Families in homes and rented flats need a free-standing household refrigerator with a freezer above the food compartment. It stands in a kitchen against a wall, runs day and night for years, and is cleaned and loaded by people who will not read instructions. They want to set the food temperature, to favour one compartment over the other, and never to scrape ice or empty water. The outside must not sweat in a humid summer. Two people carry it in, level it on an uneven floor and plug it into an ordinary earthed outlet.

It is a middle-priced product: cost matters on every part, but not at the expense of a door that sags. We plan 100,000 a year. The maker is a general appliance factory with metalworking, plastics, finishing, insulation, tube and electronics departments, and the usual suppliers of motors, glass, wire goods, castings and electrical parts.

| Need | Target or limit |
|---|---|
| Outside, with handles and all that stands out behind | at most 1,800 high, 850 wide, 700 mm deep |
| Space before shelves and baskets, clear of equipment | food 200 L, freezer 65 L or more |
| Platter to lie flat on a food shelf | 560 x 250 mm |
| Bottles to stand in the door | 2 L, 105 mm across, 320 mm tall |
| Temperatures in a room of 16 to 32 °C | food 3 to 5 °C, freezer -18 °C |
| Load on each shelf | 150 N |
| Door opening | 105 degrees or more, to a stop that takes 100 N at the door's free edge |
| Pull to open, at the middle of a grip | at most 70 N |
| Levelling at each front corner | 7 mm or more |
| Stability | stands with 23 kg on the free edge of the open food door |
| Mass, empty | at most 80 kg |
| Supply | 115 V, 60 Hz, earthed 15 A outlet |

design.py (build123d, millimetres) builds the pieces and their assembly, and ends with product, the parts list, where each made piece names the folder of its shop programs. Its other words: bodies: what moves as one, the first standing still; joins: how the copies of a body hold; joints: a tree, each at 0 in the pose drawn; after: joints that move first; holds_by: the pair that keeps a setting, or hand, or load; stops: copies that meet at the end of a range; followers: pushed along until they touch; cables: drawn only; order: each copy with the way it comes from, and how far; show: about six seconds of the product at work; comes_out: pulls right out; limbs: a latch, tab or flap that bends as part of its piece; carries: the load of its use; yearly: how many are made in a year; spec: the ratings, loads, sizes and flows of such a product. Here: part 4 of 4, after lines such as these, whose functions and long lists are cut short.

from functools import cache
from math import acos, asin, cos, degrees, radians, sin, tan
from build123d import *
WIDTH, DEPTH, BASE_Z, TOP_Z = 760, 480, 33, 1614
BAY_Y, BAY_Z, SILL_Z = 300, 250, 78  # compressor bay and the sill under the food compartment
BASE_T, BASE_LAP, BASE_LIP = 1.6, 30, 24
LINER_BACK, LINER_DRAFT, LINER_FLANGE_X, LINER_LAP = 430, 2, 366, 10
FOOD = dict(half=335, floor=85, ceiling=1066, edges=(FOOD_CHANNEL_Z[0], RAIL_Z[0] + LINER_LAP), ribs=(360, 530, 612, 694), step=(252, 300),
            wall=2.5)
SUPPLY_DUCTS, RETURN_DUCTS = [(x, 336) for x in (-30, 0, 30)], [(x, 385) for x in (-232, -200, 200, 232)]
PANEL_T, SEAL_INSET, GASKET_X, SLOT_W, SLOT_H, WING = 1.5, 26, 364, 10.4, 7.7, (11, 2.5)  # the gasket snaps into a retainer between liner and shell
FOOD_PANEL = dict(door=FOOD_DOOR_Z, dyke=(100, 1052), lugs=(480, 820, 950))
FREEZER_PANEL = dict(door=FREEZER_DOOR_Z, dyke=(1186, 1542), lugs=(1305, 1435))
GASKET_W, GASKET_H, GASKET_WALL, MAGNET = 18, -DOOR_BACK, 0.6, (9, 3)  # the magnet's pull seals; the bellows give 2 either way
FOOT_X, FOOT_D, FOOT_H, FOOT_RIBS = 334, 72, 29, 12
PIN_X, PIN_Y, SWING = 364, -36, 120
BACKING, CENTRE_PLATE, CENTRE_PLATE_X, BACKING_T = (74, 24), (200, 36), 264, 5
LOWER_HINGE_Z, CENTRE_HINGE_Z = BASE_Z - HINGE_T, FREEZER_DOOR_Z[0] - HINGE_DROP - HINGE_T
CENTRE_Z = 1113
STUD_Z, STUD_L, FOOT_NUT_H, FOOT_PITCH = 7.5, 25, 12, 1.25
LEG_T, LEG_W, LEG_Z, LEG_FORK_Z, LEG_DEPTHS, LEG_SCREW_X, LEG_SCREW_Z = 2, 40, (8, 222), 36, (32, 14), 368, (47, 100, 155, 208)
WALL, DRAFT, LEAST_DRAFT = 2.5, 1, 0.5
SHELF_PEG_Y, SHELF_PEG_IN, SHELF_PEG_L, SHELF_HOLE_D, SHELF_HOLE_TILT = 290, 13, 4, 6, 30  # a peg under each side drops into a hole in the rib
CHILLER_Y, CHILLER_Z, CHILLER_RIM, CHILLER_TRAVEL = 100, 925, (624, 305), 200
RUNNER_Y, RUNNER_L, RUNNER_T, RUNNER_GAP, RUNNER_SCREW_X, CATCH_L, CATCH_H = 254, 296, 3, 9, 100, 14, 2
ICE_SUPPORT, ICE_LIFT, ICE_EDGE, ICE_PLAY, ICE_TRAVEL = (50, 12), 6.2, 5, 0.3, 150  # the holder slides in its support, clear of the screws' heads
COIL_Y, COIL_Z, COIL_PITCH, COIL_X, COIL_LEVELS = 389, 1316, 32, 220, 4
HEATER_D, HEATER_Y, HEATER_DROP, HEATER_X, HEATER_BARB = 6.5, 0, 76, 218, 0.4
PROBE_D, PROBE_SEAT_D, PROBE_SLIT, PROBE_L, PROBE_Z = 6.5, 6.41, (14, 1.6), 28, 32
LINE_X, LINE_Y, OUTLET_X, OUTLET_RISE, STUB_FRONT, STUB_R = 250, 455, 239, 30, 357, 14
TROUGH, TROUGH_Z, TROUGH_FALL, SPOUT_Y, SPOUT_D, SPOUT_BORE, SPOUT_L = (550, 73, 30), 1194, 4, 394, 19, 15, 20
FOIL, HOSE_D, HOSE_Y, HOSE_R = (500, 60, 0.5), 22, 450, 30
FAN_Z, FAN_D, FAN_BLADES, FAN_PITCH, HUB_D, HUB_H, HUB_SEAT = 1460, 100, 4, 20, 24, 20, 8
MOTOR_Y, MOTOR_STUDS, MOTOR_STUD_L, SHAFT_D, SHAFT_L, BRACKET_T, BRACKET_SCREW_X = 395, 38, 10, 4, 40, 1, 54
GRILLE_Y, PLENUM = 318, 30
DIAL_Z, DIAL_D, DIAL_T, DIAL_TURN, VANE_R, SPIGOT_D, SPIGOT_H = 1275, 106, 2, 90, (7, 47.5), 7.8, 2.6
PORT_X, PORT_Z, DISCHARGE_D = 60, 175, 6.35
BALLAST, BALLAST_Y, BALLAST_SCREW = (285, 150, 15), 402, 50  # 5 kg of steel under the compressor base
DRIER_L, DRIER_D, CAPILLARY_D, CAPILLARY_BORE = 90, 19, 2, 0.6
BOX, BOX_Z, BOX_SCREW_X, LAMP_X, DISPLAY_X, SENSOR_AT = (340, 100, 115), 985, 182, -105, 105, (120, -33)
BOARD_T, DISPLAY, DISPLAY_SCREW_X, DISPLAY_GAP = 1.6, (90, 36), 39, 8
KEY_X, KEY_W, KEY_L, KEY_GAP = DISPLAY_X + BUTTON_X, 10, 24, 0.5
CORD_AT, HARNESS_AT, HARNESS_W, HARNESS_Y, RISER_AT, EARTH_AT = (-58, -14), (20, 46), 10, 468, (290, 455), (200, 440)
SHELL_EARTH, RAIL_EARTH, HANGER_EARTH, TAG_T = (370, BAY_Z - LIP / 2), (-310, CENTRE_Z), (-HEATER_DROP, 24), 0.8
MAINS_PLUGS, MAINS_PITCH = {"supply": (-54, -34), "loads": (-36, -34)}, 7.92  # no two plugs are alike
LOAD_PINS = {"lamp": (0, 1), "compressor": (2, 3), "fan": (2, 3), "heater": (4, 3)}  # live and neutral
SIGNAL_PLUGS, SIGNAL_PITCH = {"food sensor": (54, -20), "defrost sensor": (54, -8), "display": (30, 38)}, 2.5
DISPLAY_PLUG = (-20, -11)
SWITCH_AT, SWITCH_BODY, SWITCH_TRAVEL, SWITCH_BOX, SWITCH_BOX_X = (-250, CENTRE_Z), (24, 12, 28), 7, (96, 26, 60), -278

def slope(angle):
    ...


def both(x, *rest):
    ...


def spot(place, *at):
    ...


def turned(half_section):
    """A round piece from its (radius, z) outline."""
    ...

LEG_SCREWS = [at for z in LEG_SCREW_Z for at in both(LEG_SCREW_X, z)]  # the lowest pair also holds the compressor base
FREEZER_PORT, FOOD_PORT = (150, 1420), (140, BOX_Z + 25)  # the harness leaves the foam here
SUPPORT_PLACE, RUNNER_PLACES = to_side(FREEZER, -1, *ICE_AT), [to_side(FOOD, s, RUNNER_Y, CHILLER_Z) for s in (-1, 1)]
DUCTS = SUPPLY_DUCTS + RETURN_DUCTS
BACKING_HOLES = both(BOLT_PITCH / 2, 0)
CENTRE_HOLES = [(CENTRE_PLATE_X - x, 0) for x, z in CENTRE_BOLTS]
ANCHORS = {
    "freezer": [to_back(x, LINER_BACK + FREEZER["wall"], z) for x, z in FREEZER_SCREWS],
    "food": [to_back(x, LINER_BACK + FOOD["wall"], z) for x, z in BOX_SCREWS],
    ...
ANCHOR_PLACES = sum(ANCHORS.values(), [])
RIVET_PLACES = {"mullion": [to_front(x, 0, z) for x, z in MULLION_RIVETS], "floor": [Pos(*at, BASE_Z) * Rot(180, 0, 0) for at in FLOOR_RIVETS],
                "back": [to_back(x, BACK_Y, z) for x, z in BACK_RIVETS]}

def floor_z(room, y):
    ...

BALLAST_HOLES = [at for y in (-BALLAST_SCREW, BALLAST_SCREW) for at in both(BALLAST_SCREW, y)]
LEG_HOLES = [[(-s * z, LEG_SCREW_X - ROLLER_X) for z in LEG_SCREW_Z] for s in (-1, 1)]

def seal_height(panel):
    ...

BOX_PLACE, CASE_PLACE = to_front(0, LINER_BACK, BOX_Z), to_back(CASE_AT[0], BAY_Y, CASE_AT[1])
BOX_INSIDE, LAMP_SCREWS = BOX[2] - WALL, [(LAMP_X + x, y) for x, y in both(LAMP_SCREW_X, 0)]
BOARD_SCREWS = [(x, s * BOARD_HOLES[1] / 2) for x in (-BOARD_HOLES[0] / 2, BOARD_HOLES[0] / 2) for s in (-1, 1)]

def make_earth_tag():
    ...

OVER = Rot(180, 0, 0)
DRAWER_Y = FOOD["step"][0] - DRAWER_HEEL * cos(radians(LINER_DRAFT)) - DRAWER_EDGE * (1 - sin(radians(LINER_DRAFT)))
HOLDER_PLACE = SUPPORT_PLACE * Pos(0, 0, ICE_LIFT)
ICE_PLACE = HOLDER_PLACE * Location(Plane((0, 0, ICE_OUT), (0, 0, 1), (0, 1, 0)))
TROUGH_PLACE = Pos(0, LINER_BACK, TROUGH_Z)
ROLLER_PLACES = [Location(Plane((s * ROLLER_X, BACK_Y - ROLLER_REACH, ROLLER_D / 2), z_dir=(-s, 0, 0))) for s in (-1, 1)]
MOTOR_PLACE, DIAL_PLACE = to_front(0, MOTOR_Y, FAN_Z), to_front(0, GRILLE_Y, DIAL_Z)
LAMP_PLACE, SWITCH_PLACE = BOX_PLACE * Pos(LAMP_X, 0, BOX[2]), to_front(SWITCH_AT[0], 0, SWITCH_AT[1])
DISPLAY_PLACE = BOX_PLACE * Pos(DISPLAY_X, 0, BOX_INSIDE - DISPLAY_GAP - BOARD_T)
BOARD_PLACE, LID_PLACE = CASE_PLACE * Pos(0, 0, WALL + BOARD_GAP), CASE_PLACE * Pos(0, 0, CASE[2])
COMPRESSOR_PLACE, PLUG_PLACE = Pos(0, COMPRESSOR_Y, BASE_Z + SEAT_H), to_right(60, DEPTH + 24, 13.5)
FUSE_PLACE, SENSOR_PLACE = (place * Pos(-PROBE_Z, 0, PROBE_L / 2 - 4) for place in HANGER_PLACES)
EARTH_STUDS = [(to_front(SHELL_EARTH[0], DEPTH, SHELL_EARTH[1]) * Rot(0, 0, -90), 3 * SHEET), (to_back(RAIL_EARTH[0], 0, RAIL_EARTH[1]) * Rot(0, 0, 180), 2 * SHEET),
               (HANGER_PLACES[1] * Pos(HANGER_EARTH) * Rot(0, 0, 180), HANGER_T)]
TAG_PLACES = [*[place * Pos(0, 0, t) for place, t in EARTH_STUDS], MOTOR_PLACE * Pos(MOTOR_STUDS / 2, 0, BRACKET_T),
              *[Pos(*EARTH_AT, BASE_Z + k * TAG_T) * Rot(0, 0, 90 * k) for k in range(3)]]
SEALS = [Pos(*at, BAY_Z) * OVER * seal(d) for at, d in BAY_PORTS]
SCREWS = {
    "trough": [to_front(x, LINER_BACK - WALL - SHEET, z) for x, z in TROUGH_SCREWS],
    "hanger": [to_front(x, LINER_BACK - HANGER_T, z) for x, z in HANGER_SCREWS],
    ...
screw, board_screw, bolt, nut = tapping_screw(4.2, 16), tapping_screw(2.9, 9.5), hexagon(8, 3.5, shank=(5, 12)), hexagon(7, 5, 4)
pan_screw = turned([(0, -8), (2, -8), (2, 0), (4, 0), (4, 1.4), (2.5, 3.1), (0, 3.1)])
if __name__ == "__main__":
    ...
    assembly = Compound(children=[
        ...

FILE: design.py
        Pos(*EARTH_AT, BASE_Z - BASE_T) * OVER * turned([(2, -0.9), (2.7, -0.9), (2.7, 0), (3.95, 0), (3.95, 2), (2, 2)]),  # Earth nut
        *[place * make_earth_tag() for place in TAG_PLACES],  # Earth tag
        *[place * OVER * pan_screw for place, t in EARTH_STUDS],  # Earth screw
        Pos(*EARTH_AT, BASE_Z + 3 * TAG_T) * pan_screw,  # Earth screw

        *[place * Pos(0, 0, t + TAG_T) * nut for place, t in EARTH_STUDS],  # Earth lock nut

        *[place * screw for places in SCREWS.values() for place in places],  # Screw
        *[BOARD_PLACE * Pos(*at, BOARD_T) * board_screw for at in BOARD_SCREWS],  # Board screw
        *[DISPLAY_PLACE * Pos(*at) * OVER * board_screw for at in both(DISPLAY_SCREW_X, 0)],  # Board screw
    ])


# ---------------------------------------------------------------- the product
def copies(piece, *numbers):
    """Copies 1 to n, or those from the first number to the second."""
    return [f"{piece}-{k}" for k in range(numbers[0] if len(numbers) > 1 else 1, numbers[-1] + 1)]


def screws(key, piece="Screw", table=SCREWS):
    uses = [use for use, places in table.items() for _ in places]
    return [f"{piece}-{k + 1}" for k, use in enumerate(uses) if use == key]


def anchors(key):
    return screws(key, "Screw anchor", ANCHORS)


def rivets(key):
    return screws(key, "Rivet", RIVET_PLACES)


def joined(first, others, how):
    return [[first, other, how] for other in others]


FRONT, BACK, ABOVE, BELOW, LEFT, RIGHT = [0, -1, 0], [0, 1, 0], [0, 0, 1], [0, 0, -1], [-1, 0, 0], [1, 0, 0]


def put(what, way=None, travel=40, **more):
    return {"put": [what] if isinstance(what, str) else what, **({"from": way, "travel": travel} if way else {}), **more}


def group(name, *steps):
    return {"group": name, "steps": list(steps)}


def bolted(first, last, way):
    return [put(copies(piece, first, last), way) for piece in ("Hinge washer", "Hinge bolt")]


def earth_stud(k, way):
    """way: the side of the tag and the nut."""
    return [put(f"Earth screw-{k}", [-v for v in way], 15), put(f"Earth tag-{k}", way, 15), put(f"Earth lock nut-{k}", way, 15)]


def door(name, n, baskets):
    """The copies, joins and building steps of the food door (1) or the freezer door (2)."""
    skin_, liner_, foam = (f"{name} door {part}-1" for part in ("skin", "liner", "foam"))
    caps, stop, lug, plug = [f"End cap-{n}", f"{name} grip cap-1"][::3 - 2 * n], f"Door stop-{n}", f"Stop lug-{n}", f"Hinge plug-{n}"
    bushes, rails, rail_magnets = (copies(piece, 2 * n - 1, 2 * n) for piece in ("Hinge bush", "Gasket rail", "Rail magnet"))
    stiles, stile_magnets, fixing = copies(f"{name} gasket stile", 2), copies(f"{name} stile magnet", 2), screws(name.lower())
    retainers = copies("Retainer rail", 2 * n - 1, 2 * n) + copies(f"{name} retainer stile", 2)
    joins = joined(foam, [skin_, liner_, *caps, *retainers], "glue")  # no adhesive: the foam bonds as it cures
    joins += joined(liner_, retainers, "glue")  # hot melt on the retainers' wings, until the foam is poured
    joins += [[lug, stop, "weld"]]  # a resistance weld under the lug's head
    joins += [[basket_, liner_, "rests"] for basket_ in baskets] + [[a, b, "press"] for a, b in zip(bushes + [plug], caps + caps[1:])]
    joins += [[a, b, "snap"] for a, b in zip(rails + stiles, retainers)]
    joins += [[a, b, "press"] for a, b in zip(rail_magnets + stile_magnets, rails + stiles)]  # threaded into the sleeve and shut in by the mitres
    joins += [[a, b, "weld"] for a in rails for b in stiles]  # mitres, hot-plate welded
    steps = [group(a, put(a), put(b, way, 1100)) for a, b, way in zip(rails + stiles, rail_magnets + stile_magnets, (RIGHT, RIGHT, ABOVE, ABOVE))]
    steps += [group(f"{name} gasket", put("@" + rails[0]), *[put("@" + a, way) for a, way in zip(stiles + rails[1:], (LEFT, RIGHT, ABOVE))]),
              group(f"{name} panel", put(liner_), put(retainers[:2], FRONT), put(retainers[2:], FRONT)), group(f"{name} stop", put(stop), put(lug, BELOW)),
              group(f"{name} door", put(skin_), put(caps[0], BELOW), put(caps[1], ABOVE), put(f"@{name} panel", BACK), put(foam, in_place="poured"),
                    put(bushes[0], BELOW), put(f"@{name} stop", BELOW), put(fixing, BELOW), put([bushes[1], plug], ABOVE),
                    put(f"@{name} gasket", BACK), put(baskets, path=[[0, 0, 12], [0, 150, 0]]),
                    put("Egg tray-1", path=[[0, 0, 74], [0, 150, 0]]) if n == 1 else put("Badge-1", FRONT))]
    members = [skin_, liner_, foam, stop, lug, plug, *caps, *bushes, *retainers, *rails, *stiles, *rail_magnets, *stile_magnets, *fixing, *baskets, "Egg tray-1" if n == 1 else "Badge-1"]
    return members, joins, steps


FOOD_DOOR, FREEZER_DOOR = door("Food", 1, ["Bottle rack-1", *copies("Door basket", 2)]), door("Freezer", 2, copies("Door basket", 3, 4))
SHELVES = ["Drawer cover-1", "Half shelf-1", "Food shelf-1"]
WRAPPER_CHANNELS = [name for piece in ("Food channel", "Freezer channel", "Back channel", "Channel rail") for name in copies(piece, 2)]
BAY_SEALS = ["Capillary seal-1", "Suction seal-1", "Drain seal-1", *copies("Loop seal", 2)]
FROM_LEFT_WALL, FROM_RIGHT_WALL = (list(Plane(place).z_dir) for place in RUNNER_PLACES)
STUCK = {  # what tape or hot melt holds in its place, and seals, until the foam is poured
    "Wrapper-1": ["Backing plate-1"], "Frame loop-1": copies("Freezer channel", 2), "Mullion channel-1": ["Centre plate-1", "Switch box-1"],
    "Food liner-1": anchors("food") + anchors("left") + anchors("right") + copies("Air duct", len(SUPPLY_DUCTS) + 1, len(DUCTS)),  # each duct at its inlet
    "Freezer liner-1": anchors("freezer") + anchors("ice") + copies("Air duct", len(SUPPLY_DUCTS)),
    "Back panel-1": anchors("back"), "Bottom panel-1": anchors("floor") + anchors("bay") + copies("Base rail", 2),
    "Base rail-1": ["Backing plate-2"], "Base rail-2": ["Backing plate-3"]}
HINGE_AXIS = {"at": [PIN_X, PIN_Y, 0], "axis": ABOVE}
DRAWER_WAY, ICE_WAY, ICE_TURN = [0, -1, -slope(LINER_DRAFT)], list(-Plane(SUPPORT_PLACE).x_dir), 181
FOOT_RANGE = [round(360 * mm / FOOT_PITCH) for mm in (FOOT_H - LOWER_HINGE_Z, STUD_Z + STUD_L + FOOT_NUT_H - LOWER_HINGE_Z)]


def cable(finish, *points, d=1.6):
    ways = [Vector(b) - Vector(a) for a, b in zip(points[:1] + points[:-1], points[1:] + points[-1:])]
    return {"d": d, "finish": finish + " plastic", "through": [["cabinet", list(p), list(w.normalized())] for p, w in zip(points, ways)]}


def from_board(plug, pin_):
    """From a pin of the main board out through its cover."""
    (x, y), pitch = (MAINS_PLUGS[plug], MAINS_PITCH) if plug in MAINS_PLUGS else (SIGNAL_PLUGS[plug], SIGNAL_PITCH)
    hole = CORD_AT if plug == "supply" else HARNESS_AT
    return [spot(BOARD_PLACE, x + pin_ * pitch, y, z) for z in (BOARD_T, 18)] + [spot(LID_PLACE, *hole, z) for z in (-11, 14)]


def in_foam(port):
    """Up the back wall, foamed in, and out through a liner."""
    (x, y), (across, z) = RISER_AT, port
    return [(x, y, BAY_Z - 25), (x, y, BAY_Z + 30), (x, HARNESS_Y, z - 120), (across + 40, HARNESS_Y, z), (across, LINER_BACK + 14, z), (across, LINER_BACK - 12, z)]


def to_load(name, core):
    """core: 0 for live, 1 for neutral."""
    return from_board("loads", LOAD_PINS[name][core])


HEATER_ENDS = both(HEATER_X, COIL_Y + HEATER_Y, COIL_Z - HEATER_DROP)
FOIL_ENDS = [spot(TROUGH_PLACE, *at) for at in both(FOIL[0] / 2, -TROUGH[1] / 2, WALL + FOIL[2] + FOIL[0] / 2 * slope(TROUGH_FALL))]
OVER_LEG, PAST_WING = (345, 448, 226), [(240, 420, 1398), (244, 420, 1350)]
FUSE_ENDS = [spot(FUSE_PLACE, 0, y, PROBE_L / 2) for y in (-1.5, 1.5)]
TO_LAMP, LAMP_TABS = spot(BOX_PLACE, LAMP_X + 25, 10, 30), [spot(LAMP_PLACE, x, 0, -26) for x in (-5, 5)]
TO_SWITCH = [(SWITCH_BOX_X + x, y, CENTRE_Z) for x, y in ((120, HARNESS_Y), (40, HARNESS_Y), (0, LINER_BACK), (0, LINER_BACK - 60), (0, SWITCH_BOX[2] + 20), (0, SWITCH_BOX[2] - 6))]
SWITCH_TABS = [spot(SWITCH_PLACE, x, 0, -SWITCH_BODY[2] - 8) for x in (-5, 5)]
SHELL_TAG, RAIL_TAG, HANGER_TAG, MOTOR_TAG, *BASE_TAGS = [spot(place, 18, 0, 2.2) for place in TAG_PLACES]

CABLES = [
    cable("black", spot(PLUG_PLACE, 0, 0, 46), (200, DEPTH + 24, 8), (300, DEPTH + 20, 90), spot(LID_PLACE, *CORD_AT, 40), spot(LID_PLACE, *CORD_AT, -9), d=7.8),
    cable("green", *from_board("supply", 0)[2:], (250, EARTH_AT[1], 50), BASE_TAGS[0]),
    cable("green", BASE_TAGS[2], (150, 420, 60), spot(COMPRESSOR_PLACE, 100, 0, 42)),
    cable("green", BASE_TAGS[1], (230, 440, 70), (345, 440, 205), SHELL_TAG),
    cable("green", SHELL_TAG, OVER_LEG, *in_foam(FOOD_PORT)[:3], *TO_SWITCH, RAIL_TAG),
    cable("green", SHELL_TAG, OVER_LEG, *in_foam(FREEZER_PORT), (190, 385, 1425), HANGER_TAG),
    cable("green", HANGER_TAG, (120, 385, 1440), MOTOR_TAG),
    cable("black", *to_load("heater", 0), *in_foam(FREEZER_PORT), (-150, 405, 1398), (-242, 405, 1394), *[(-248, 426, z) for z in (1389, 1377, 1365)], (-248, 405, 1310), FUSE_ENDS[1]),
    cable("black", FUSE_ENDS[0], (-242, 375, 1262), HEATER_ENDS[0]),
    cable("white", *to_load("heater", 1), *in_foam(FREEZER_PORT), *PAST_WING, (266, 400, 1250), HEATER_ENDS[1]),
    cable("black", *to_load("lamp", 0), *in_foam(FOOD_PORT)[:3], *TO_SWITCH, SWITCH_TABS[0]),
    cable("red", SWITCH_TABS[1], *TO_SWITCH[::-1], *in_foam(FOOD_PORT)[3:], TO_LAMP, LAMP_TABS[0]),
    cable("white", *to_load("lamp", 1), *in_foam(FOOD_PORT), TO_LAMP, LAMP_TABS[1]),
    cable("grey", *from_board("display", 0), *in_foam(FOOD_PORT), spot(DISPLAY_PLACE, *DISPLAY_PLUG, -15), spot(DISPLAY_PLACE, *DISPLAY_PLUG, 0), d=4)]  # seven cores
for pin_, colour in enumerate(("black", "white")):
    CABLES += [
        cable(colour, *from_board("supply", pin_)[:3]),
        cable(colour, *to_load("compressor", pin_), (150, 380, 150), spot(COMPRESSOR_PLACE, 112, 10 * pin_ - 5, 70)),
        cable(colour, *to_load("fan", pin_), *in_foam(FREEZER_PORT), *[spot(MOTOR_PLACE, 18 * pin_ - 9, y, -8) for y in (-72, -50.5)]),
        cable(colour, HEATER_ENDS[pin_], FOIL_ENDS[pin_]),
        cable("yellow", *from_board("defrost sensor", 2 * pin_), *in_foam(FREEZER_PORT), *PAST_WING, spot(SENSOR_PLACE, 0, 3 * pin_ - 1.5, PROBE_L / 2), d=1),
        cable("blue", *from_board("food sensor", pin_), *in_foam(FOOD_PORT), spot(BOX_PLACE * Pos(SENSOR_AT), 2 * pin_ - 1, 0, BOX_INSIDE - 27), d=1)]

MADE = {
    ("steel DC01", "white paint"): ["Wrapper", "Cross rail", "Food door skin", "Freezer door skin"],
    ("galvanised steel DX51D", "zinc steel"): ["Back panel", "Bottom panel", "Base rail", "Compressor base", "Left leg", "Right leg", "Motor bracket",
                                               "Mullion channel", "Food channel", "Freezer channel", "Back channel", "Channel rail"],
    ("mild steel S235", "zinc steel"): ["Backing plate", "Centre plate", "Ballast plate"],
    ("structural steel S355", "zinc steel"): ["Lower hinge", "Centre hinge", "Upper hinge", "Door stop"],
    ("cold-heading steel C10C", "zinc steel"): ["Lower pin", "Centre pin", "Upper pin", "Stop lug"],
    ("steel DC01", "black paint"): ["Condenser tube", "Condenser plate", "Condenser bracket"],
    ("steel DC01", "zinc steel"): ["Frame loop"],
    ("copper", "copper"): ["Hairpin", "Return bend", "Inlet stub", "Outlet stub", "Capillary", "Suction line", "Discharge line", "Liquid line"],
    ("aluminium 3003-H14", "aluminium"): ["Fin stack", "Evaporator hanger", "Heat shield"],
    ("HIPS", "white plastic"): ["Food liner", "Freezer liner", "Food door liner", "Freezer door liner", "Air duct", "Air dial", "Egg tray", "Chiller runner"],
    ("foam", "yellow foam"): ["Cabinet foam", "Food door foam", "Freezer door foam"],
    ("foam", "white foam"): ["Evaporator spacer", "Insulating duct"],  # steam-moulded polystyrene beads
    ("ABS", "white plastic"): ["End cap", "Food grip cap", "Freezer grip cap", "Hinge cover", "Hinge plug", "Screw anchor", "Ice holder", "Ice knob"],
    ("ABS", "light grey plastic"): ["Badge"],
    ("ABS V0", "white plastic"): ["Control box", "Board case", "Board cover", "Switch box", "Drain trough"],
    ("PP", "white plastic"): ["Foot", "Roller", "Fan grille", "Fan shroud", "Fan", "Drip tray", "Ice tray"],
    ("PVC", "white plastic"): ["Retainer rail", "Food retainer stile", "Freezer retainer stile", "Ice support"],
    ("PS", "clear"): ["Door basket", "Bottle rack", "Drawer cover", "Half shelf", "Food shelf", "Freezer shelf", "Chiller tray", "Vegetable drawer", "Ice bin"],
    ("PC", "clear"): ["Lamp cover"],
    ("acetal (POM)", "white plastic"): ["Hinge bush"],
    ("TPE", "light grey rubber"): ["Gasket rail", "Food gasket stile", "Freezer gasket stile"],
    ("rubber NR", "black rubber"): ["Rubber seat"],
    ("FR4", "green"): ["Main board", "Display board"]}
PIECES = {name: {"folder": name.lower().replace(" ", "_"), "material": material, "finish": finish} for (material, finish), names in MADE.items() for name in names}


def thread(male, d, pitch, start, end):
    return {"male": male, "d": d, "pitch": pitch, "from": list(start), "to": list(end)}


def unit(name, material, finish, grams, **more):
    return {"bought": name, "material": material, "finish": finish, "grams": grams, **more}


MOTOR, SWITCH = "shaded-pole fan motor 120 V, 10 W, 2600 rpm clockwise at the shaft, frame 48, stack 12, impedance protected", "door light switch 125 V 1 A, snap-in, closes when released"
for name, holes in (("Backing plate", BACKING_HOLES), ("Centre plate", CENTRE_HOLES)):
    PIECES[name]["threads"] = [thread(False, 5, 0.8, (*at, 0), (*at, BACKING_T)) for at in holes]
for name, holes in zip(("Left leg", "Right leg"), LEG_HOLES):
    PIECES[name]["threads"] = [thread(False, 4, 0.7, (*at, 0), (*at, LEG_T)) for at in holes]
PIECES["Ballast plate"]["threads"] = [thread(False, 4, 0.7, (*at, 0), (*at, BALLAST[2])) for at in BALLAST_HOLES]
PIECES["Capillary"]["flexible"] = True  # soft copper, 2 across: its tail is threaded through the bay's ceiling and formed by hand
PIECES |= {name: {"bought": size} for name, size in {
    "Screw": "TAPPING 4.2x16", "Base screw": "ISO7045 M4x8", "Hinge washer": "ISO7089 M5", "Board screw": "TAPPING 2.9x9.5", "Hinge bolt": "ISO4017 M5x12", "Foot stud": "ISO4017 M8x25",
    "Motor nut": "ISO10511 M4", "Base stud": "STUD M6x35", "Retainer nut": "ISO7040 M6", "Earth nut": "CLINCH M4", "Earth screw": "ISO7045 M4x8", "Earth lock nut": "ISO10511 M4"}.items()}
PIECES |= {name: unit(f"flexible magnetic strip 9 x 3 x {length - MAGNET[0] - 2}, 25 N a metre", "ferrite rubber", "black rubber", length / 10)
           for name, length in (("Rail magnet", 2 * GASKET_X), ("Food stile magnet", seal_height(FOOD_PANEL)), ("Freezer stile magnet", seal_height(FREEZER_PANEL)))}
PIECES |= {name: unit("butyl sealing cord", "butyl rubber", "grey rubber", round(putty.volume / 700, 1), flexible=True)
           for name, putty in zip(("Capillary seal", "Suction seal", "Drain seal", "Loop seal"), SEALS)}
PIECES |= {
    "Fan ring": unit("spring clamp ring for a fan hub, 8 x 4 x 0.4", "stainless spring steel", "steel", 0.3, flexible=True),
    "Rivet": unit("closed-end blind rivet ISO15976 3.2 x 6, steel, grip 0.5 to 1.5", "mild steel", "zinc steel", 0.6, set=True),
    "Axle": unit("clevis pin ISO2341 A 6 x 45, zinc-plated", "steel", "zinc steel", 11),
    "Axle clip": unit("push-on washer for a 6 shaft", "spring steel", "zinc steel", 0.5, flexible=True),
    "Ice clip": unit("push-on washer for a 12 shaft", "stainless spring steel", "steel", 0.8, flexible=True),
    "Fill plug": unit("snap-in blanking plug, hole 30, for 0.5 sheet", "ldpe", "white plastic", 1.5, flexible=True),
    "Foot nut": unit("high hexagon nut DIN 6330 M8, unplated", "steel", "zinc steel", 9, threads=[thread(False, 8, FOOT_PITCH, (0, 0, 0), (0, 0, FOOT_NUT_H))]),
    "Wave washer": unit("light wave spring washer 8.4 x 12 x 0.15, free height 1.5, 10 N at 0.6", "stainless spring steel", "steel", 0.2, flexible=True),
    "Dial washer": unit("large washer ISO7093 M4, 12 x 1", "stainless steel", "steel", 1),
    "Retainer washer": unit("penny washer M6, 20 x 1.5", "steel", "zinc steel", 3),
    "Compressor": unit("hermetic compressor R134a, 115 V 130 W, 160 W of cooling at -25 C, with PTC starter, run capacitor and overload protector", "steel", "black paint", 7500),
    "Drier": unit("filter drier 19 x 90, for tubes 4.76 and 2", "copper", "copper", 35),
    "Reducer": unit("capillary reducer 5 to 2", "copper", "copper", 1.4),
    "Fan motor": unit(MOTOR, "electrical steel", "grey steel", 310, threads=[thread(True, 4, 0.7, (*at, 0), (*at, MOTOR_STUD_L)) for at in both(MOTOR_STUDS / 2, 0)]),
    "Motor shaft": unit(MOTOR, "steel", "steel", 7),
    "Defrost heater": unit("sheathed defrost heater 115 V 150 W, 6.5 x 436", "aluminium", "aluminium", 60),
    "Drain heater": unit("self-adhesive aluminium foil heater 115 V 20 W, 500 x 60", "aluminium", "aluminium", 25, flexible=True),
    "Defrost sensor": unit("thermistor probe 30 k, sealed, 6.5 x 28", "aluminium", "aluminium", 3),
    "Thermal fuse": unit("thermal fuse 72 C 10 A, in a sealed and insulated sleeve 6.5 x 28", "aluminium", "aluminium", 3),
    "Food sensor": unit("thermistor probe 30 k, 5 x 25", "abs", "white plastic", 2),
    "Drain hose": unit("drain hose 22 x 1.5", "ldpe", "white plastic", 110, flexible=True, tube=HOSE_D),
    "Lamp holder": unit("snap-in lamp holder E12, 125 V", "pbt", "white plastic", 10, threads=[thread(False, 12, 2.54, (0, 0, 2), (0, 0, -14))]),
    "Lamp": unit("appliance lamp bulb E12, 125 V 15 W", "glass", "clear", 9, threads=[thread(True, 12, 2.54, (0, 0, 2), (0, 0, -14))]),
    "Door switch": unit(SWITCH, "pa6", "white plastic", 8),
    "Switch plunger": unit(SWITCH, "pa6", "white plastic", 1),
    "Strain relief": unit("snap-in cord grip for cord 8, in a 14 x 12.6 hole", "pa6", "black plastic", 2),
    "Grommet": unit("split rubber grommet, hole 22, bore 8, for 0.5 sheet", "rubber", "black rubber", 2.5, flexible=True),
    "Liner grommet": unit("split rubber grommet, hole 22, bore 8, for a 2.5 panel", "rubber", "black rubber", 3.5, flexible=True),
    "Freezer grommet": unit("split rubber grommet, hole 22, bore 8, for a 1.5 panel", "rubber", "black rubber", 3, flexible=True),
    "Plug": unit("earthed mains plug NEMA 5-15P 125 V 10 A, moulded on three-core cord", "pvc", "black plastic", 27),
    "Earth tag": unit("crimp ring terminal M4", "tinned copper", "tin", 1)}

product = {
    "name": "Top-freezer refrigerator",
    "yearly": 100000,
    "pieces": PIECES,
    "bodies": {"cabinet": ["Wrapper-1"], "food door": FOOD_DOOR[0], "freezer door": FREEZER_DOOR[0], "drawer": ["Vegetable drawer-1"], "chiller": ["Chiller tray-1"],
               "ice maker": ["Ice holder-1"], "ice tray": ["Ice tray-1", "Ice knob-1", "Ice clip-1"], "fan": ["Fan-1", "Fan ring-1", "Motor shaft-1"], "dial": ["Air dial-1"], "plunger": ["Switch plunger-1"],
               "left foot": ["Foot-1", "Foot stud-1"], "right foot": ["Foot-2", "Foot stud-2"], "left roller": ["Roller-1"], "right roller": ["Roller-2"]},
    "joins": [
        *joined("Cabinet foam-1", ["Wrapper-1", "Back panel-1", "Bottom panel-1", "Mullion channel-1", "Food liner-1", "Freezer liner-1",
                                   "Centre plate-1", *copies("Backing plate", 3), *copies("Base rail", 2), *copies("Screw anchor", len(ANCHOR_PLACES)),
                                   *copies("Air duct", len(DUCTS)), "Switch box-1", "Frame loop-1", "Suction line-1"], "glue"),  # no adhesive: the foam bonds as it cures
        *joined("Wrapper-1", WRAPPER_CHANNELS, "weld"), ["Bottom panel-1", "Channel rail-3", "weld"], ["Cross rail-1", "Mullion channel-1", "weld"],  # spot welds, 50 apart
        *[join for host, pieces in STUCK.items() for join in joined(host, pieces, "glue")],
        *joined("Bottom panel-1", BAY_SEALS, "glue"),  # the butyl sticks by itself
        *joined("Back panel-1", copies("Fill plug", 2), "snap"), ["Liner grommet-1", "Food liner-1", "snap"], ["Freezer grommet-1", "Freezer liner-1", "snap"],
        *[[f"Axle clip-{k}", f"Axle-{k}", "press"] for k in (1, 2)], *joined("Ice tray-1", ["Ice knob-1", "Ice clip-1"], "press"),
        ["Defrost heater-1", "Fin stack-1", "snap"], ["Drain heater-1", "Drain trough-1", "glue"],
        ["Evaporator spacer-1", "Fan grille-1", "press"], ["Insulating duct-1", "Control box-1", "glue"],
        *FOOD_DOOR[1], *FREEZER_DOOR[1], ["Badge-1", "Freezer door skin-1", "glue"], ["Egg tray-1", "Door basket-2", "rests"],
        *[[f"Foot nut-{k}", f"Lower hinge-{k}", "weld"] for k in (1, 2)],  # two tack welds each, before plating
        *[[f"Foot-{k}", f"Foot stud-{k}", "overmould"] for k in (1, 2)],
        ["Lower pin-1", "Lower hinge-2", "weld"], ["Centre pin-1", "Centre hinge-1", "weld"], ["Upper pin-1", "Upper hinge-1", "weld"],  # resistance welds under the collars
        ["Upper hinge-1", "Hinge cover-1", "press"],
        *[[loose, "Food liner-1", "rests"] for loose in SHELVES],
        ["Freezer shelf-1", "Freezer liner-1", "rests"], ["Ice bin-1", "Freezer shelf-1", "rests"], ["Drip tray-1", "Compressor base-1", "rests"],
        *[join for holder in ("Fin stack-1", "Evaporator hanger-1", "Evaporator hanger-2") for join in joined(holder, copies("Hairpin", 4), "press")],  # the tubes are expanded into their holes
        *[[f"Return bend-{k}", f"Hairpin-{k + up}", "solder"] for k in (1, 2, 3) for up in (0, 1)],  # the whole circuit is torch-brazed
        *[[a, b, "solder"] for a, b in (("Inlet stub-1", "Hairpin-1"), ("Outlet stub-1", "Hairpin-4"), ("Outlet stub-1", "Suction line-1"), ("Suction line-1", "Compressor-1"),
                                        ("Compressor-1", "Discharge line-1"), ("Discharge line-1", "Condenser tube-1"), ("Condenser tube-1", "Liquid line-1"),
                                        ("Liquid line-1", "Frame loop-1"), ("Frame loop-1", "Drier-1"), ("Drier-1", "Capillary-1"), ("Capillary-1", "Suction line-1"), ("Capillary-1", "Reducer-1"), ("Reducer-1", "Inlet stub-1"))],
        *joined("Condenser plate-1", ["Condenser tube-1", *copies("Condenser bracket", 4)], "weld"),  # resistance welds
        *joined("Compressor base-1", copies("Base stud", 4) + ["Earth nut-1"], "press"),
        ["Thermal fuse-1", "Evaporator hanger-1", "press"], ["Defrost sensor-1", "Evaporator hanger-2", "press"], ["Food sensor-1", "Control box-1", "press"],
        ["Drain hose-1", "Drain trough-1", "press"], *joined("Fan-1", ["Motor shaft-1", "Fan ring-1"], "press"),
        ["Lamp holder-1", "Control box-1", "snap"], ["Door switch-1", "Cross rail-1", "snap"], ["Strain relief-1", "Board cover-1", "snap"], ["Grommet-1", "Bottom panel-1", "snap"]],
    "joints": [
        *[{"name": name, "type": "hinge", "on": "cabinet", "moves": name, **HINGE_AXIS, "range": [0, SWING]}  # shut, it is held by the gasket's magnets
          for name in ("food door", "freezer door")],
        {"name": "chiller", "type": "slide", "on": "cabinet", "moves": "chiller", "at": [0, CHILLER_Y, CHILLER_Z], "axis": FRONT, "range": [0, CHILLER_TRAVEL], "after": {"food door": SWING}},
        {"name": "drawer", "type": "slide", "on": "cabinet", "moves": "drawer", "at": [0, DRAWER_Y, floor_z(FOOD, DRAWER_Y)], "axis": DRAWER_WAY,
         "range": [0, 150], "comes_out": True, "after": {"food door": SWING}},
        {"name": "ice maker", "type": "slide", "on": "cabinet", "moves": "ice maker", "at": spot(HOLDER_PLACE, 0, 0, 0), "axis": ICE_WAY,
         "range": [0, ICE_TRAVEL], "comes_out": True, "after": {"freezer door": SWING}},
        {"name": "ice tray", "type": "hinge", "on": "ice maker", "moves": "ice tray", "at": spot(ICE_PLACE, 0, 0, 0), "axis": list(Plane(ICE_PLACE).y_dir), "range": [0, ICE_TURN],
         "after": {"freezer door": SWING}},
        *[{"name": side + " roller", "type": "hinge", "on": "cabinet", "moves": side + " roller", "at": spot(place, 0, 0, 0), "axis": RIGHT} for side, place in zip(("left", "right"), ROLLER_PLACES)],
        {"name": "fan", "type": "hinge", "on": "cabinet", "moves": "fan", "at": [0, MOTOR_Y, FAN_Z], "axis": BACK},
        {"name": "air dial", "type": "hinge", "on": "cabinet", "moves": "dial", "at": [0, GRILLE_Y, DIAL_Z], "axis": FRONT, "range": [0, DIAL_TURN],
         "holds_by": ["Wave washer-1", "Air dial-1"], "after": {"freezer door": SWING}},
        {"name": "door switch", "type": "slide", "on": "cabinet", "moves": "plunger", "at": spot(SWITCH_PLACE, 0, 0, 0), "axis": FRONT, "range": [0, SWITCH_TRAVEL]},
        *[{"name": side + " foot", "type": "screw", "on": "cabinet", "moves": side + " foot", "at": [x, y, 0], "axis": BELOW, "pitch": FOOT_PITCH, "range": FOOT_RANGE, "comes_out": True}
          for side, (x, y) in zip(("left", "right"), both(FOOT_X, PIN_Y))]],
    "stops": [
        {"joint": "food door", "at": 0, "between": ["Food gasket stile-1", "Wrapper-1"]}, {"joint": "food door", "at": SWING, "between": ["Stop lug-1", "Lower hinge-2"]},
        {"joint": "freezer door", "at": 0, "between": ["Freezer gasket stile-1", "Wrapper-1"]}, {"joint": "freezer door", "at": SWING, "between": ["Stop lug-2", "Centre hinge-1"]},
        {"joint": "drawer", "at": 0, "between": ["Vegetable drawer-1", "Food liner-1"]}, {"joint": "chiller", "at": 0, "between": ["Chiller tray-1", "Food liner-1"]},
        {"joint": "chiller", "at": CHILLER_TRAVEL, "between": ["Chiller tray-1", "Chiller runner-2"]},
        *[{"joint": side + " foot", "at": FOOT_RANGE[0], "between": [f"Foot-{k}", f"Lower hinge-{k}"]} for k, side in ((1, "left"), (2, "right"))],
        {"joint": "ice maker", "at": 0, "between": ["Ice holder-1", "Ice support-1"]},
        *[{"joint": "ice tray", "at": at, "between": ["Ice tray-1", "Ice holder-1"]} for at in (0, ICE_TURN)],
        *[{"joint": "air dial", "at": at, "between": ["Air dial-1", "Fan grille-1"]} for at in (0, DIAL_TURN)]],
    "limbs": [{"name": "setting key", "of": "Control box-1", "box": [[KEY_X - KEY_W / 2 - 0.1, -KEY_W / 2 - 0.1, BOX_INSIDE - 4], [KEY_X + KEY_W / 2 + 0.1, KEY_L, BOX[2] + 1]],
               "at": spot(BOX_PLACE, KEY_X, KEY_L, BOX[2] - WALL / 2), "axis": RIGHT, "range": [0, 1.2]}],
    "followers": [{"joint": "door switch", "between": ["Switch plunger-1", "Food grip cap-1"], "toward": 1}],
    "cables": CABLES,
    "order": [
        group("floor", put("Bottom panel-1"), put("Channel rail-3", ABOVE), put(copies("Base rail", 2) + ["Grommet-1"] + anchors("floor"), ABOVE),
              put(copies("Backing plate", 2, 3), ABOVE), put(anchors("bay"), FRONT)),
        group("mullion", put("Cross rail-1"), put("Mullion channel-1", BACK), *earth_stud(2, BACK), put(["Switch box-1", "Centre plate-1"], BACK)),
        group("back", put("Back panel-1"), put(anchors("back"), FRONT)),
        group("food liner", put("Food liner-1"), put(anchors("food") + ["Liner grommet-1"], BACK), put(anchors("left"), LEFT), put(anchors("right"), RIGHT)),

        group("freezer liner", put("Freezer liner-1"), put(anchors("freezer") + ["Freezer grommet-1"], BACK), put(anchors("ice"), LEFT)),
        group("heat exchanger", put("Suction line-1"), put("Capillary-1", FRONT, 100)),
        put("Wrapper-1"), put(WRAPPER_CHANNELS[::2][:3], RIGHT), put(WRAPPER_CHANNELS[1::2][:3], LEFT), put(WRAPPER_CHANNELS[6:] + ["Backing plate-1"], BELOW),

        put("@freezer liner", BELOW, 1600), put("@mullion", path=[[0, 0, -12], [0, 320, 0], [0, 0, -1150]]), put(rivets("mullion"), FRONT),
        put("Frame loop-1", path=[[0, 10, 0], [-6, 0, 0], [0, 445, 0], [0, 0, -1600]]), put("@food liner", BELOW, 1100),
        put(copies("Air duct", len(DUCTS)), path=[[0, 0, 170], [0, -420, 0]]),
        put("Drain hose-1", path=[[0, 0, -10], [0, 150, 0]]), put("@heat exchanger", path=[[0, 70, 0], [-10, 0, 0], [0, 60, 0]]),
        put("@back", BELOW, 1600), put("@floor", BELOW, 260), put(rivets("floor"), BELOW), put(rivets("back"), BACK), *[put(putty, in_place="wound") for putty in BAY_SEALS],
        put("Cabinet foam-1", in_place="poured"), put(copies("Fill plug", 2), BACK), *earth_stud(1, FRONT),

        *[step for k, side, inboard, outboard in ((1, "Left", RIGHT, LEFT), (2, "Right", LEFT, RIGHT)) for step in (
            group(f"{side} roller", put(f"{side} leg-1"), put(f"Roller-{k}", BELOW), put(f"Axle-{k}", inboard, 50), put(f"Axle clip-{k}", outboard)), put(f"@{side} roller", BELOW, 230))],
        put(copies("Base screw", 3, len(LEG_SCREWS)), BACK),
        put("Board case-1", BACK, 200), put(screws("case"), BACK, 200), put("Main board-1", BACK, 200), put(copies("Board screw", 4), BACK, 200),
        put("Board cover-1", BACK, 200), put(screws("lid"), BACK, 200), put("Strain relief-1", BACK, 200),
        group("condenser", put("Condenser plate-1"), put(["Condenser tube-1", *copies("Condenser bracket", 4)], FRONT)),
        put("@condenser", BACK), put(screws("condenser"), BACK), put("Liquid line-1", BELOW, 330), put("Drier-1", BELOW, 200),
        group("base", put("Compressor base-1"), put(copies("Base stud", 4) + ["Earth nut-1"], BELOW), put("Ballast plate-1", BELOW), put(copies("Base screw", 9, 12), ABOVE), put(copies("Rubber seat", 4), ABOVE), put("Compressor-1", ABOVE),
              put(copies("Retainer washer", 4), ABOVE, 20), put(copies("Retainer nut", 4), ABOVE, 20), put("Drip tray-1", ABOVE), put("Discharge line-1", ABOVE, 180),
              *[put(tag, ABOVE) for tag in copies("Earth tag", 5, 7)], put("Earth screw-4", ABOVE)),
        put("@base", BELOW, 340), put(screws("base"), BELOW), put(copies("Base screw", 2), BACK), put("Plug-1", BACK),

        group("trough", put("Drain trough-1"), put("Drain heater-1", ABOVE)), put("@trough", path=[[0, 0, SPOUT_L + 2], [0, -470, 0]]),
        put("Heat shield-1", FRONT, 440), put(screws("trough"), FRONT, 440),
        group("evaporator", put("Fin stack-1"), put("Evaporator hanger-1", LEFT), put("Evaporator hanger-2", RIGHT), put(copies("Hairpin", 4), LEFT, 470),
              put(copies("Return bend", 3) + ["Outlet stub-1"], RIGHT), put("Inlet stub-1", RIGHT), put("Reducer-1", BACK),
              put("Defrost sensor-1", RIGHT), put("Thermal fuse-1", LEFT), *earth_stud(3, RIGHT)),
        put("@evaporator", FRONT, 520), put(screws("hanger"), FRONT), put("Defrost heater-1", FRONT, 400),

        group("motor", put("Motor bracket-1"), put(["Fan motor-1", "Motor shaft-1"], BACK, 50), put("Earth tag-4", FRONT), put(copies("Motor nut", 2), FRONT)),
        put("@motor", FRONT, 440), put(screws("bracket"), FRONT), group("fan", put("Fan-1"), put("Fan ring-1", BACK)), put("@fan", FRONT, 380),
        group("grille", put("Fan grille-1"), put("Fan shroud-1", BACK), put(screws("shroud"), BACK), put("Evaporator spacer-1", BACK),
              put("Air dial-1", FRONT), put("Wave washer-1", FRONT), put("Dial washer-1", FRONT), put(screws("dial"), FRONT)),
        put("@grille", FRONT, 440), put(screws("grille"), FRONT, 130),
        group("control box", put("Control box-1"), put(["Insulating duct-1", "Display board-1", "Food sensor-1"], BACK, 120), put(copies("Board screw", 5, 6), BACK, 120),
              put("Lamp holder-1", FRONT), put("Lamp-1", FRONT), put("Lamp cover-1", FRONT, 70), put(screws("lamp"), FRONT)),
        put("@control box", path=[[0, 0, -12], [0, -440, 0]]), put(screws("box"), FRONT), put(["Door switch-1", "Switch plunger-1"], FRONT),
        put("Chiller runner-1", path=[FROM_LEFT_WALL, [0, -420, 0]]), put(screws("left"), FROM_LEFT_WALL),
        put("Chiller runner-2", path=[FROM_RIGHT_WALL, [0, -420, 0]]), put(screws("right"), FROM_RIGHT_WALL),
        group("ice maker", put("Ice holder-1"), put("Ice tray-1", path=[list(Plane(ICE_PLACE).y_dir * -8), [0, 0, 60]]),
              put("Ice knob-1", list(-Plane(ICE_PLACE).y_dir)), put("Ice clip-1", list(Plane(ICE_PLACE).y_dir))),
        put("Ice support-1", path=[FROM_LEFT_WALL, [0, -330, 0]]), put(screws("ice"), FROM_LEFT_WALL), put("@ice maker", ICE_WAY, 330),
        put(SHELVES + ["Freezer shelf-1"], path=[[0, 0, SHELF_PEG_L + 1], [0, -420, 0]]), put("Ice bin-1", FRONT, 320), put("Vegetable drawer-1", DRAWER_WAY, 270),
        put("Chiller tray-1", path=[[0, 1 - CHILLER_TRAVEL, 0], [0, 0, CATCH_H + 0.2], [0, -250, 0]]),

        *FOOD_DOOR[2], *FREEZER_DOOR[2],
        group("centre hinge", put("Centre hinge-1"), put("Centre pin-1", ABOVE)), put("@centre hinge", FRONT), *bolted(5, 6, FRONT),
        put("@Food door", BELOW, turn={**HINGE_AXIS, "angle": 100}),
        group("left bracket", put("Lower hinge-1"), put("Foot nut-1", BELOW)),
        group("right bracket", put("Lower hinge-2"), put("Foot nut-2", BELOW), put("Lower pin-1", ABOVE)),
        put("@left bracket", BELOW), put("@right bracket", BELOW), *bolted(1, 4, BELOW),
        *[step for k in (1, 2) for step in (group(f"foot {k}", put(f"Foot stud-{k}"), put(f"Foot-{k}", BELOW)), put(f"@foot {k}", BELOW))],
        put("@Freezer door", ABOVE, turn={**HINGE_AXIS, "angle": 100}),
        group("upper hinge", put("Upper hinge-1"), put("Upper pin-1", BELOW)), put("@upper hinge", ABOVE), *bolted(7, 8, ABOVE), put("Hinge cover-1", ABOVE)],
    "show": [
        {"move": {"food door": 110}, "seconds": 1.2}, {"light": True, "seconds": 0.3}, {"move": {"freezer door": 110, "drawer": 120, "chiller": 100}, "seconds": 1.2},
        {"move": {"ice maker": 100}, "seconds": 0.4}, {"move": {"ice maker": 0}, "seconds": 0.4},
        {"move": {"fan": 1440, "ice tray": 180, "air dial": DIAL_TURN}, "seconds": 1.3, "steady": True},
        {"move": {"drawer": 0, "chiller": 0, "ice tray": 0}, "seconds": 0.8}, {"move": {"food door": 0, "freezer door": 0}, "seconds": 1.2}, {"light": False, "seconds": 0.1}],
    "carries": [{"on": [name], "newtons": newtons} for name, newtons in (dict.fromkeys(SHELVES + ["Freezer shelf-1"], 150) | {"Door basket-1": 40, "Bottle rack-1": 80, "Chiller tray-1": 50}).items()],
    "spec": {"size": [WIDTH + 5, 622, 1630], "volts": 115, "watts": 170, "hot": {"Defrost heater-1": 280, "Drain heater-1": 60}, "flows": [
        {"of": "refrigerant R134a", "bar": 15, "in": [-PORT_X, LINE_Y, PORT_Z], "out": [PORT_X, LINE_Y, PORT_Z], "bore": CAPILLARY_BORE}]},
}
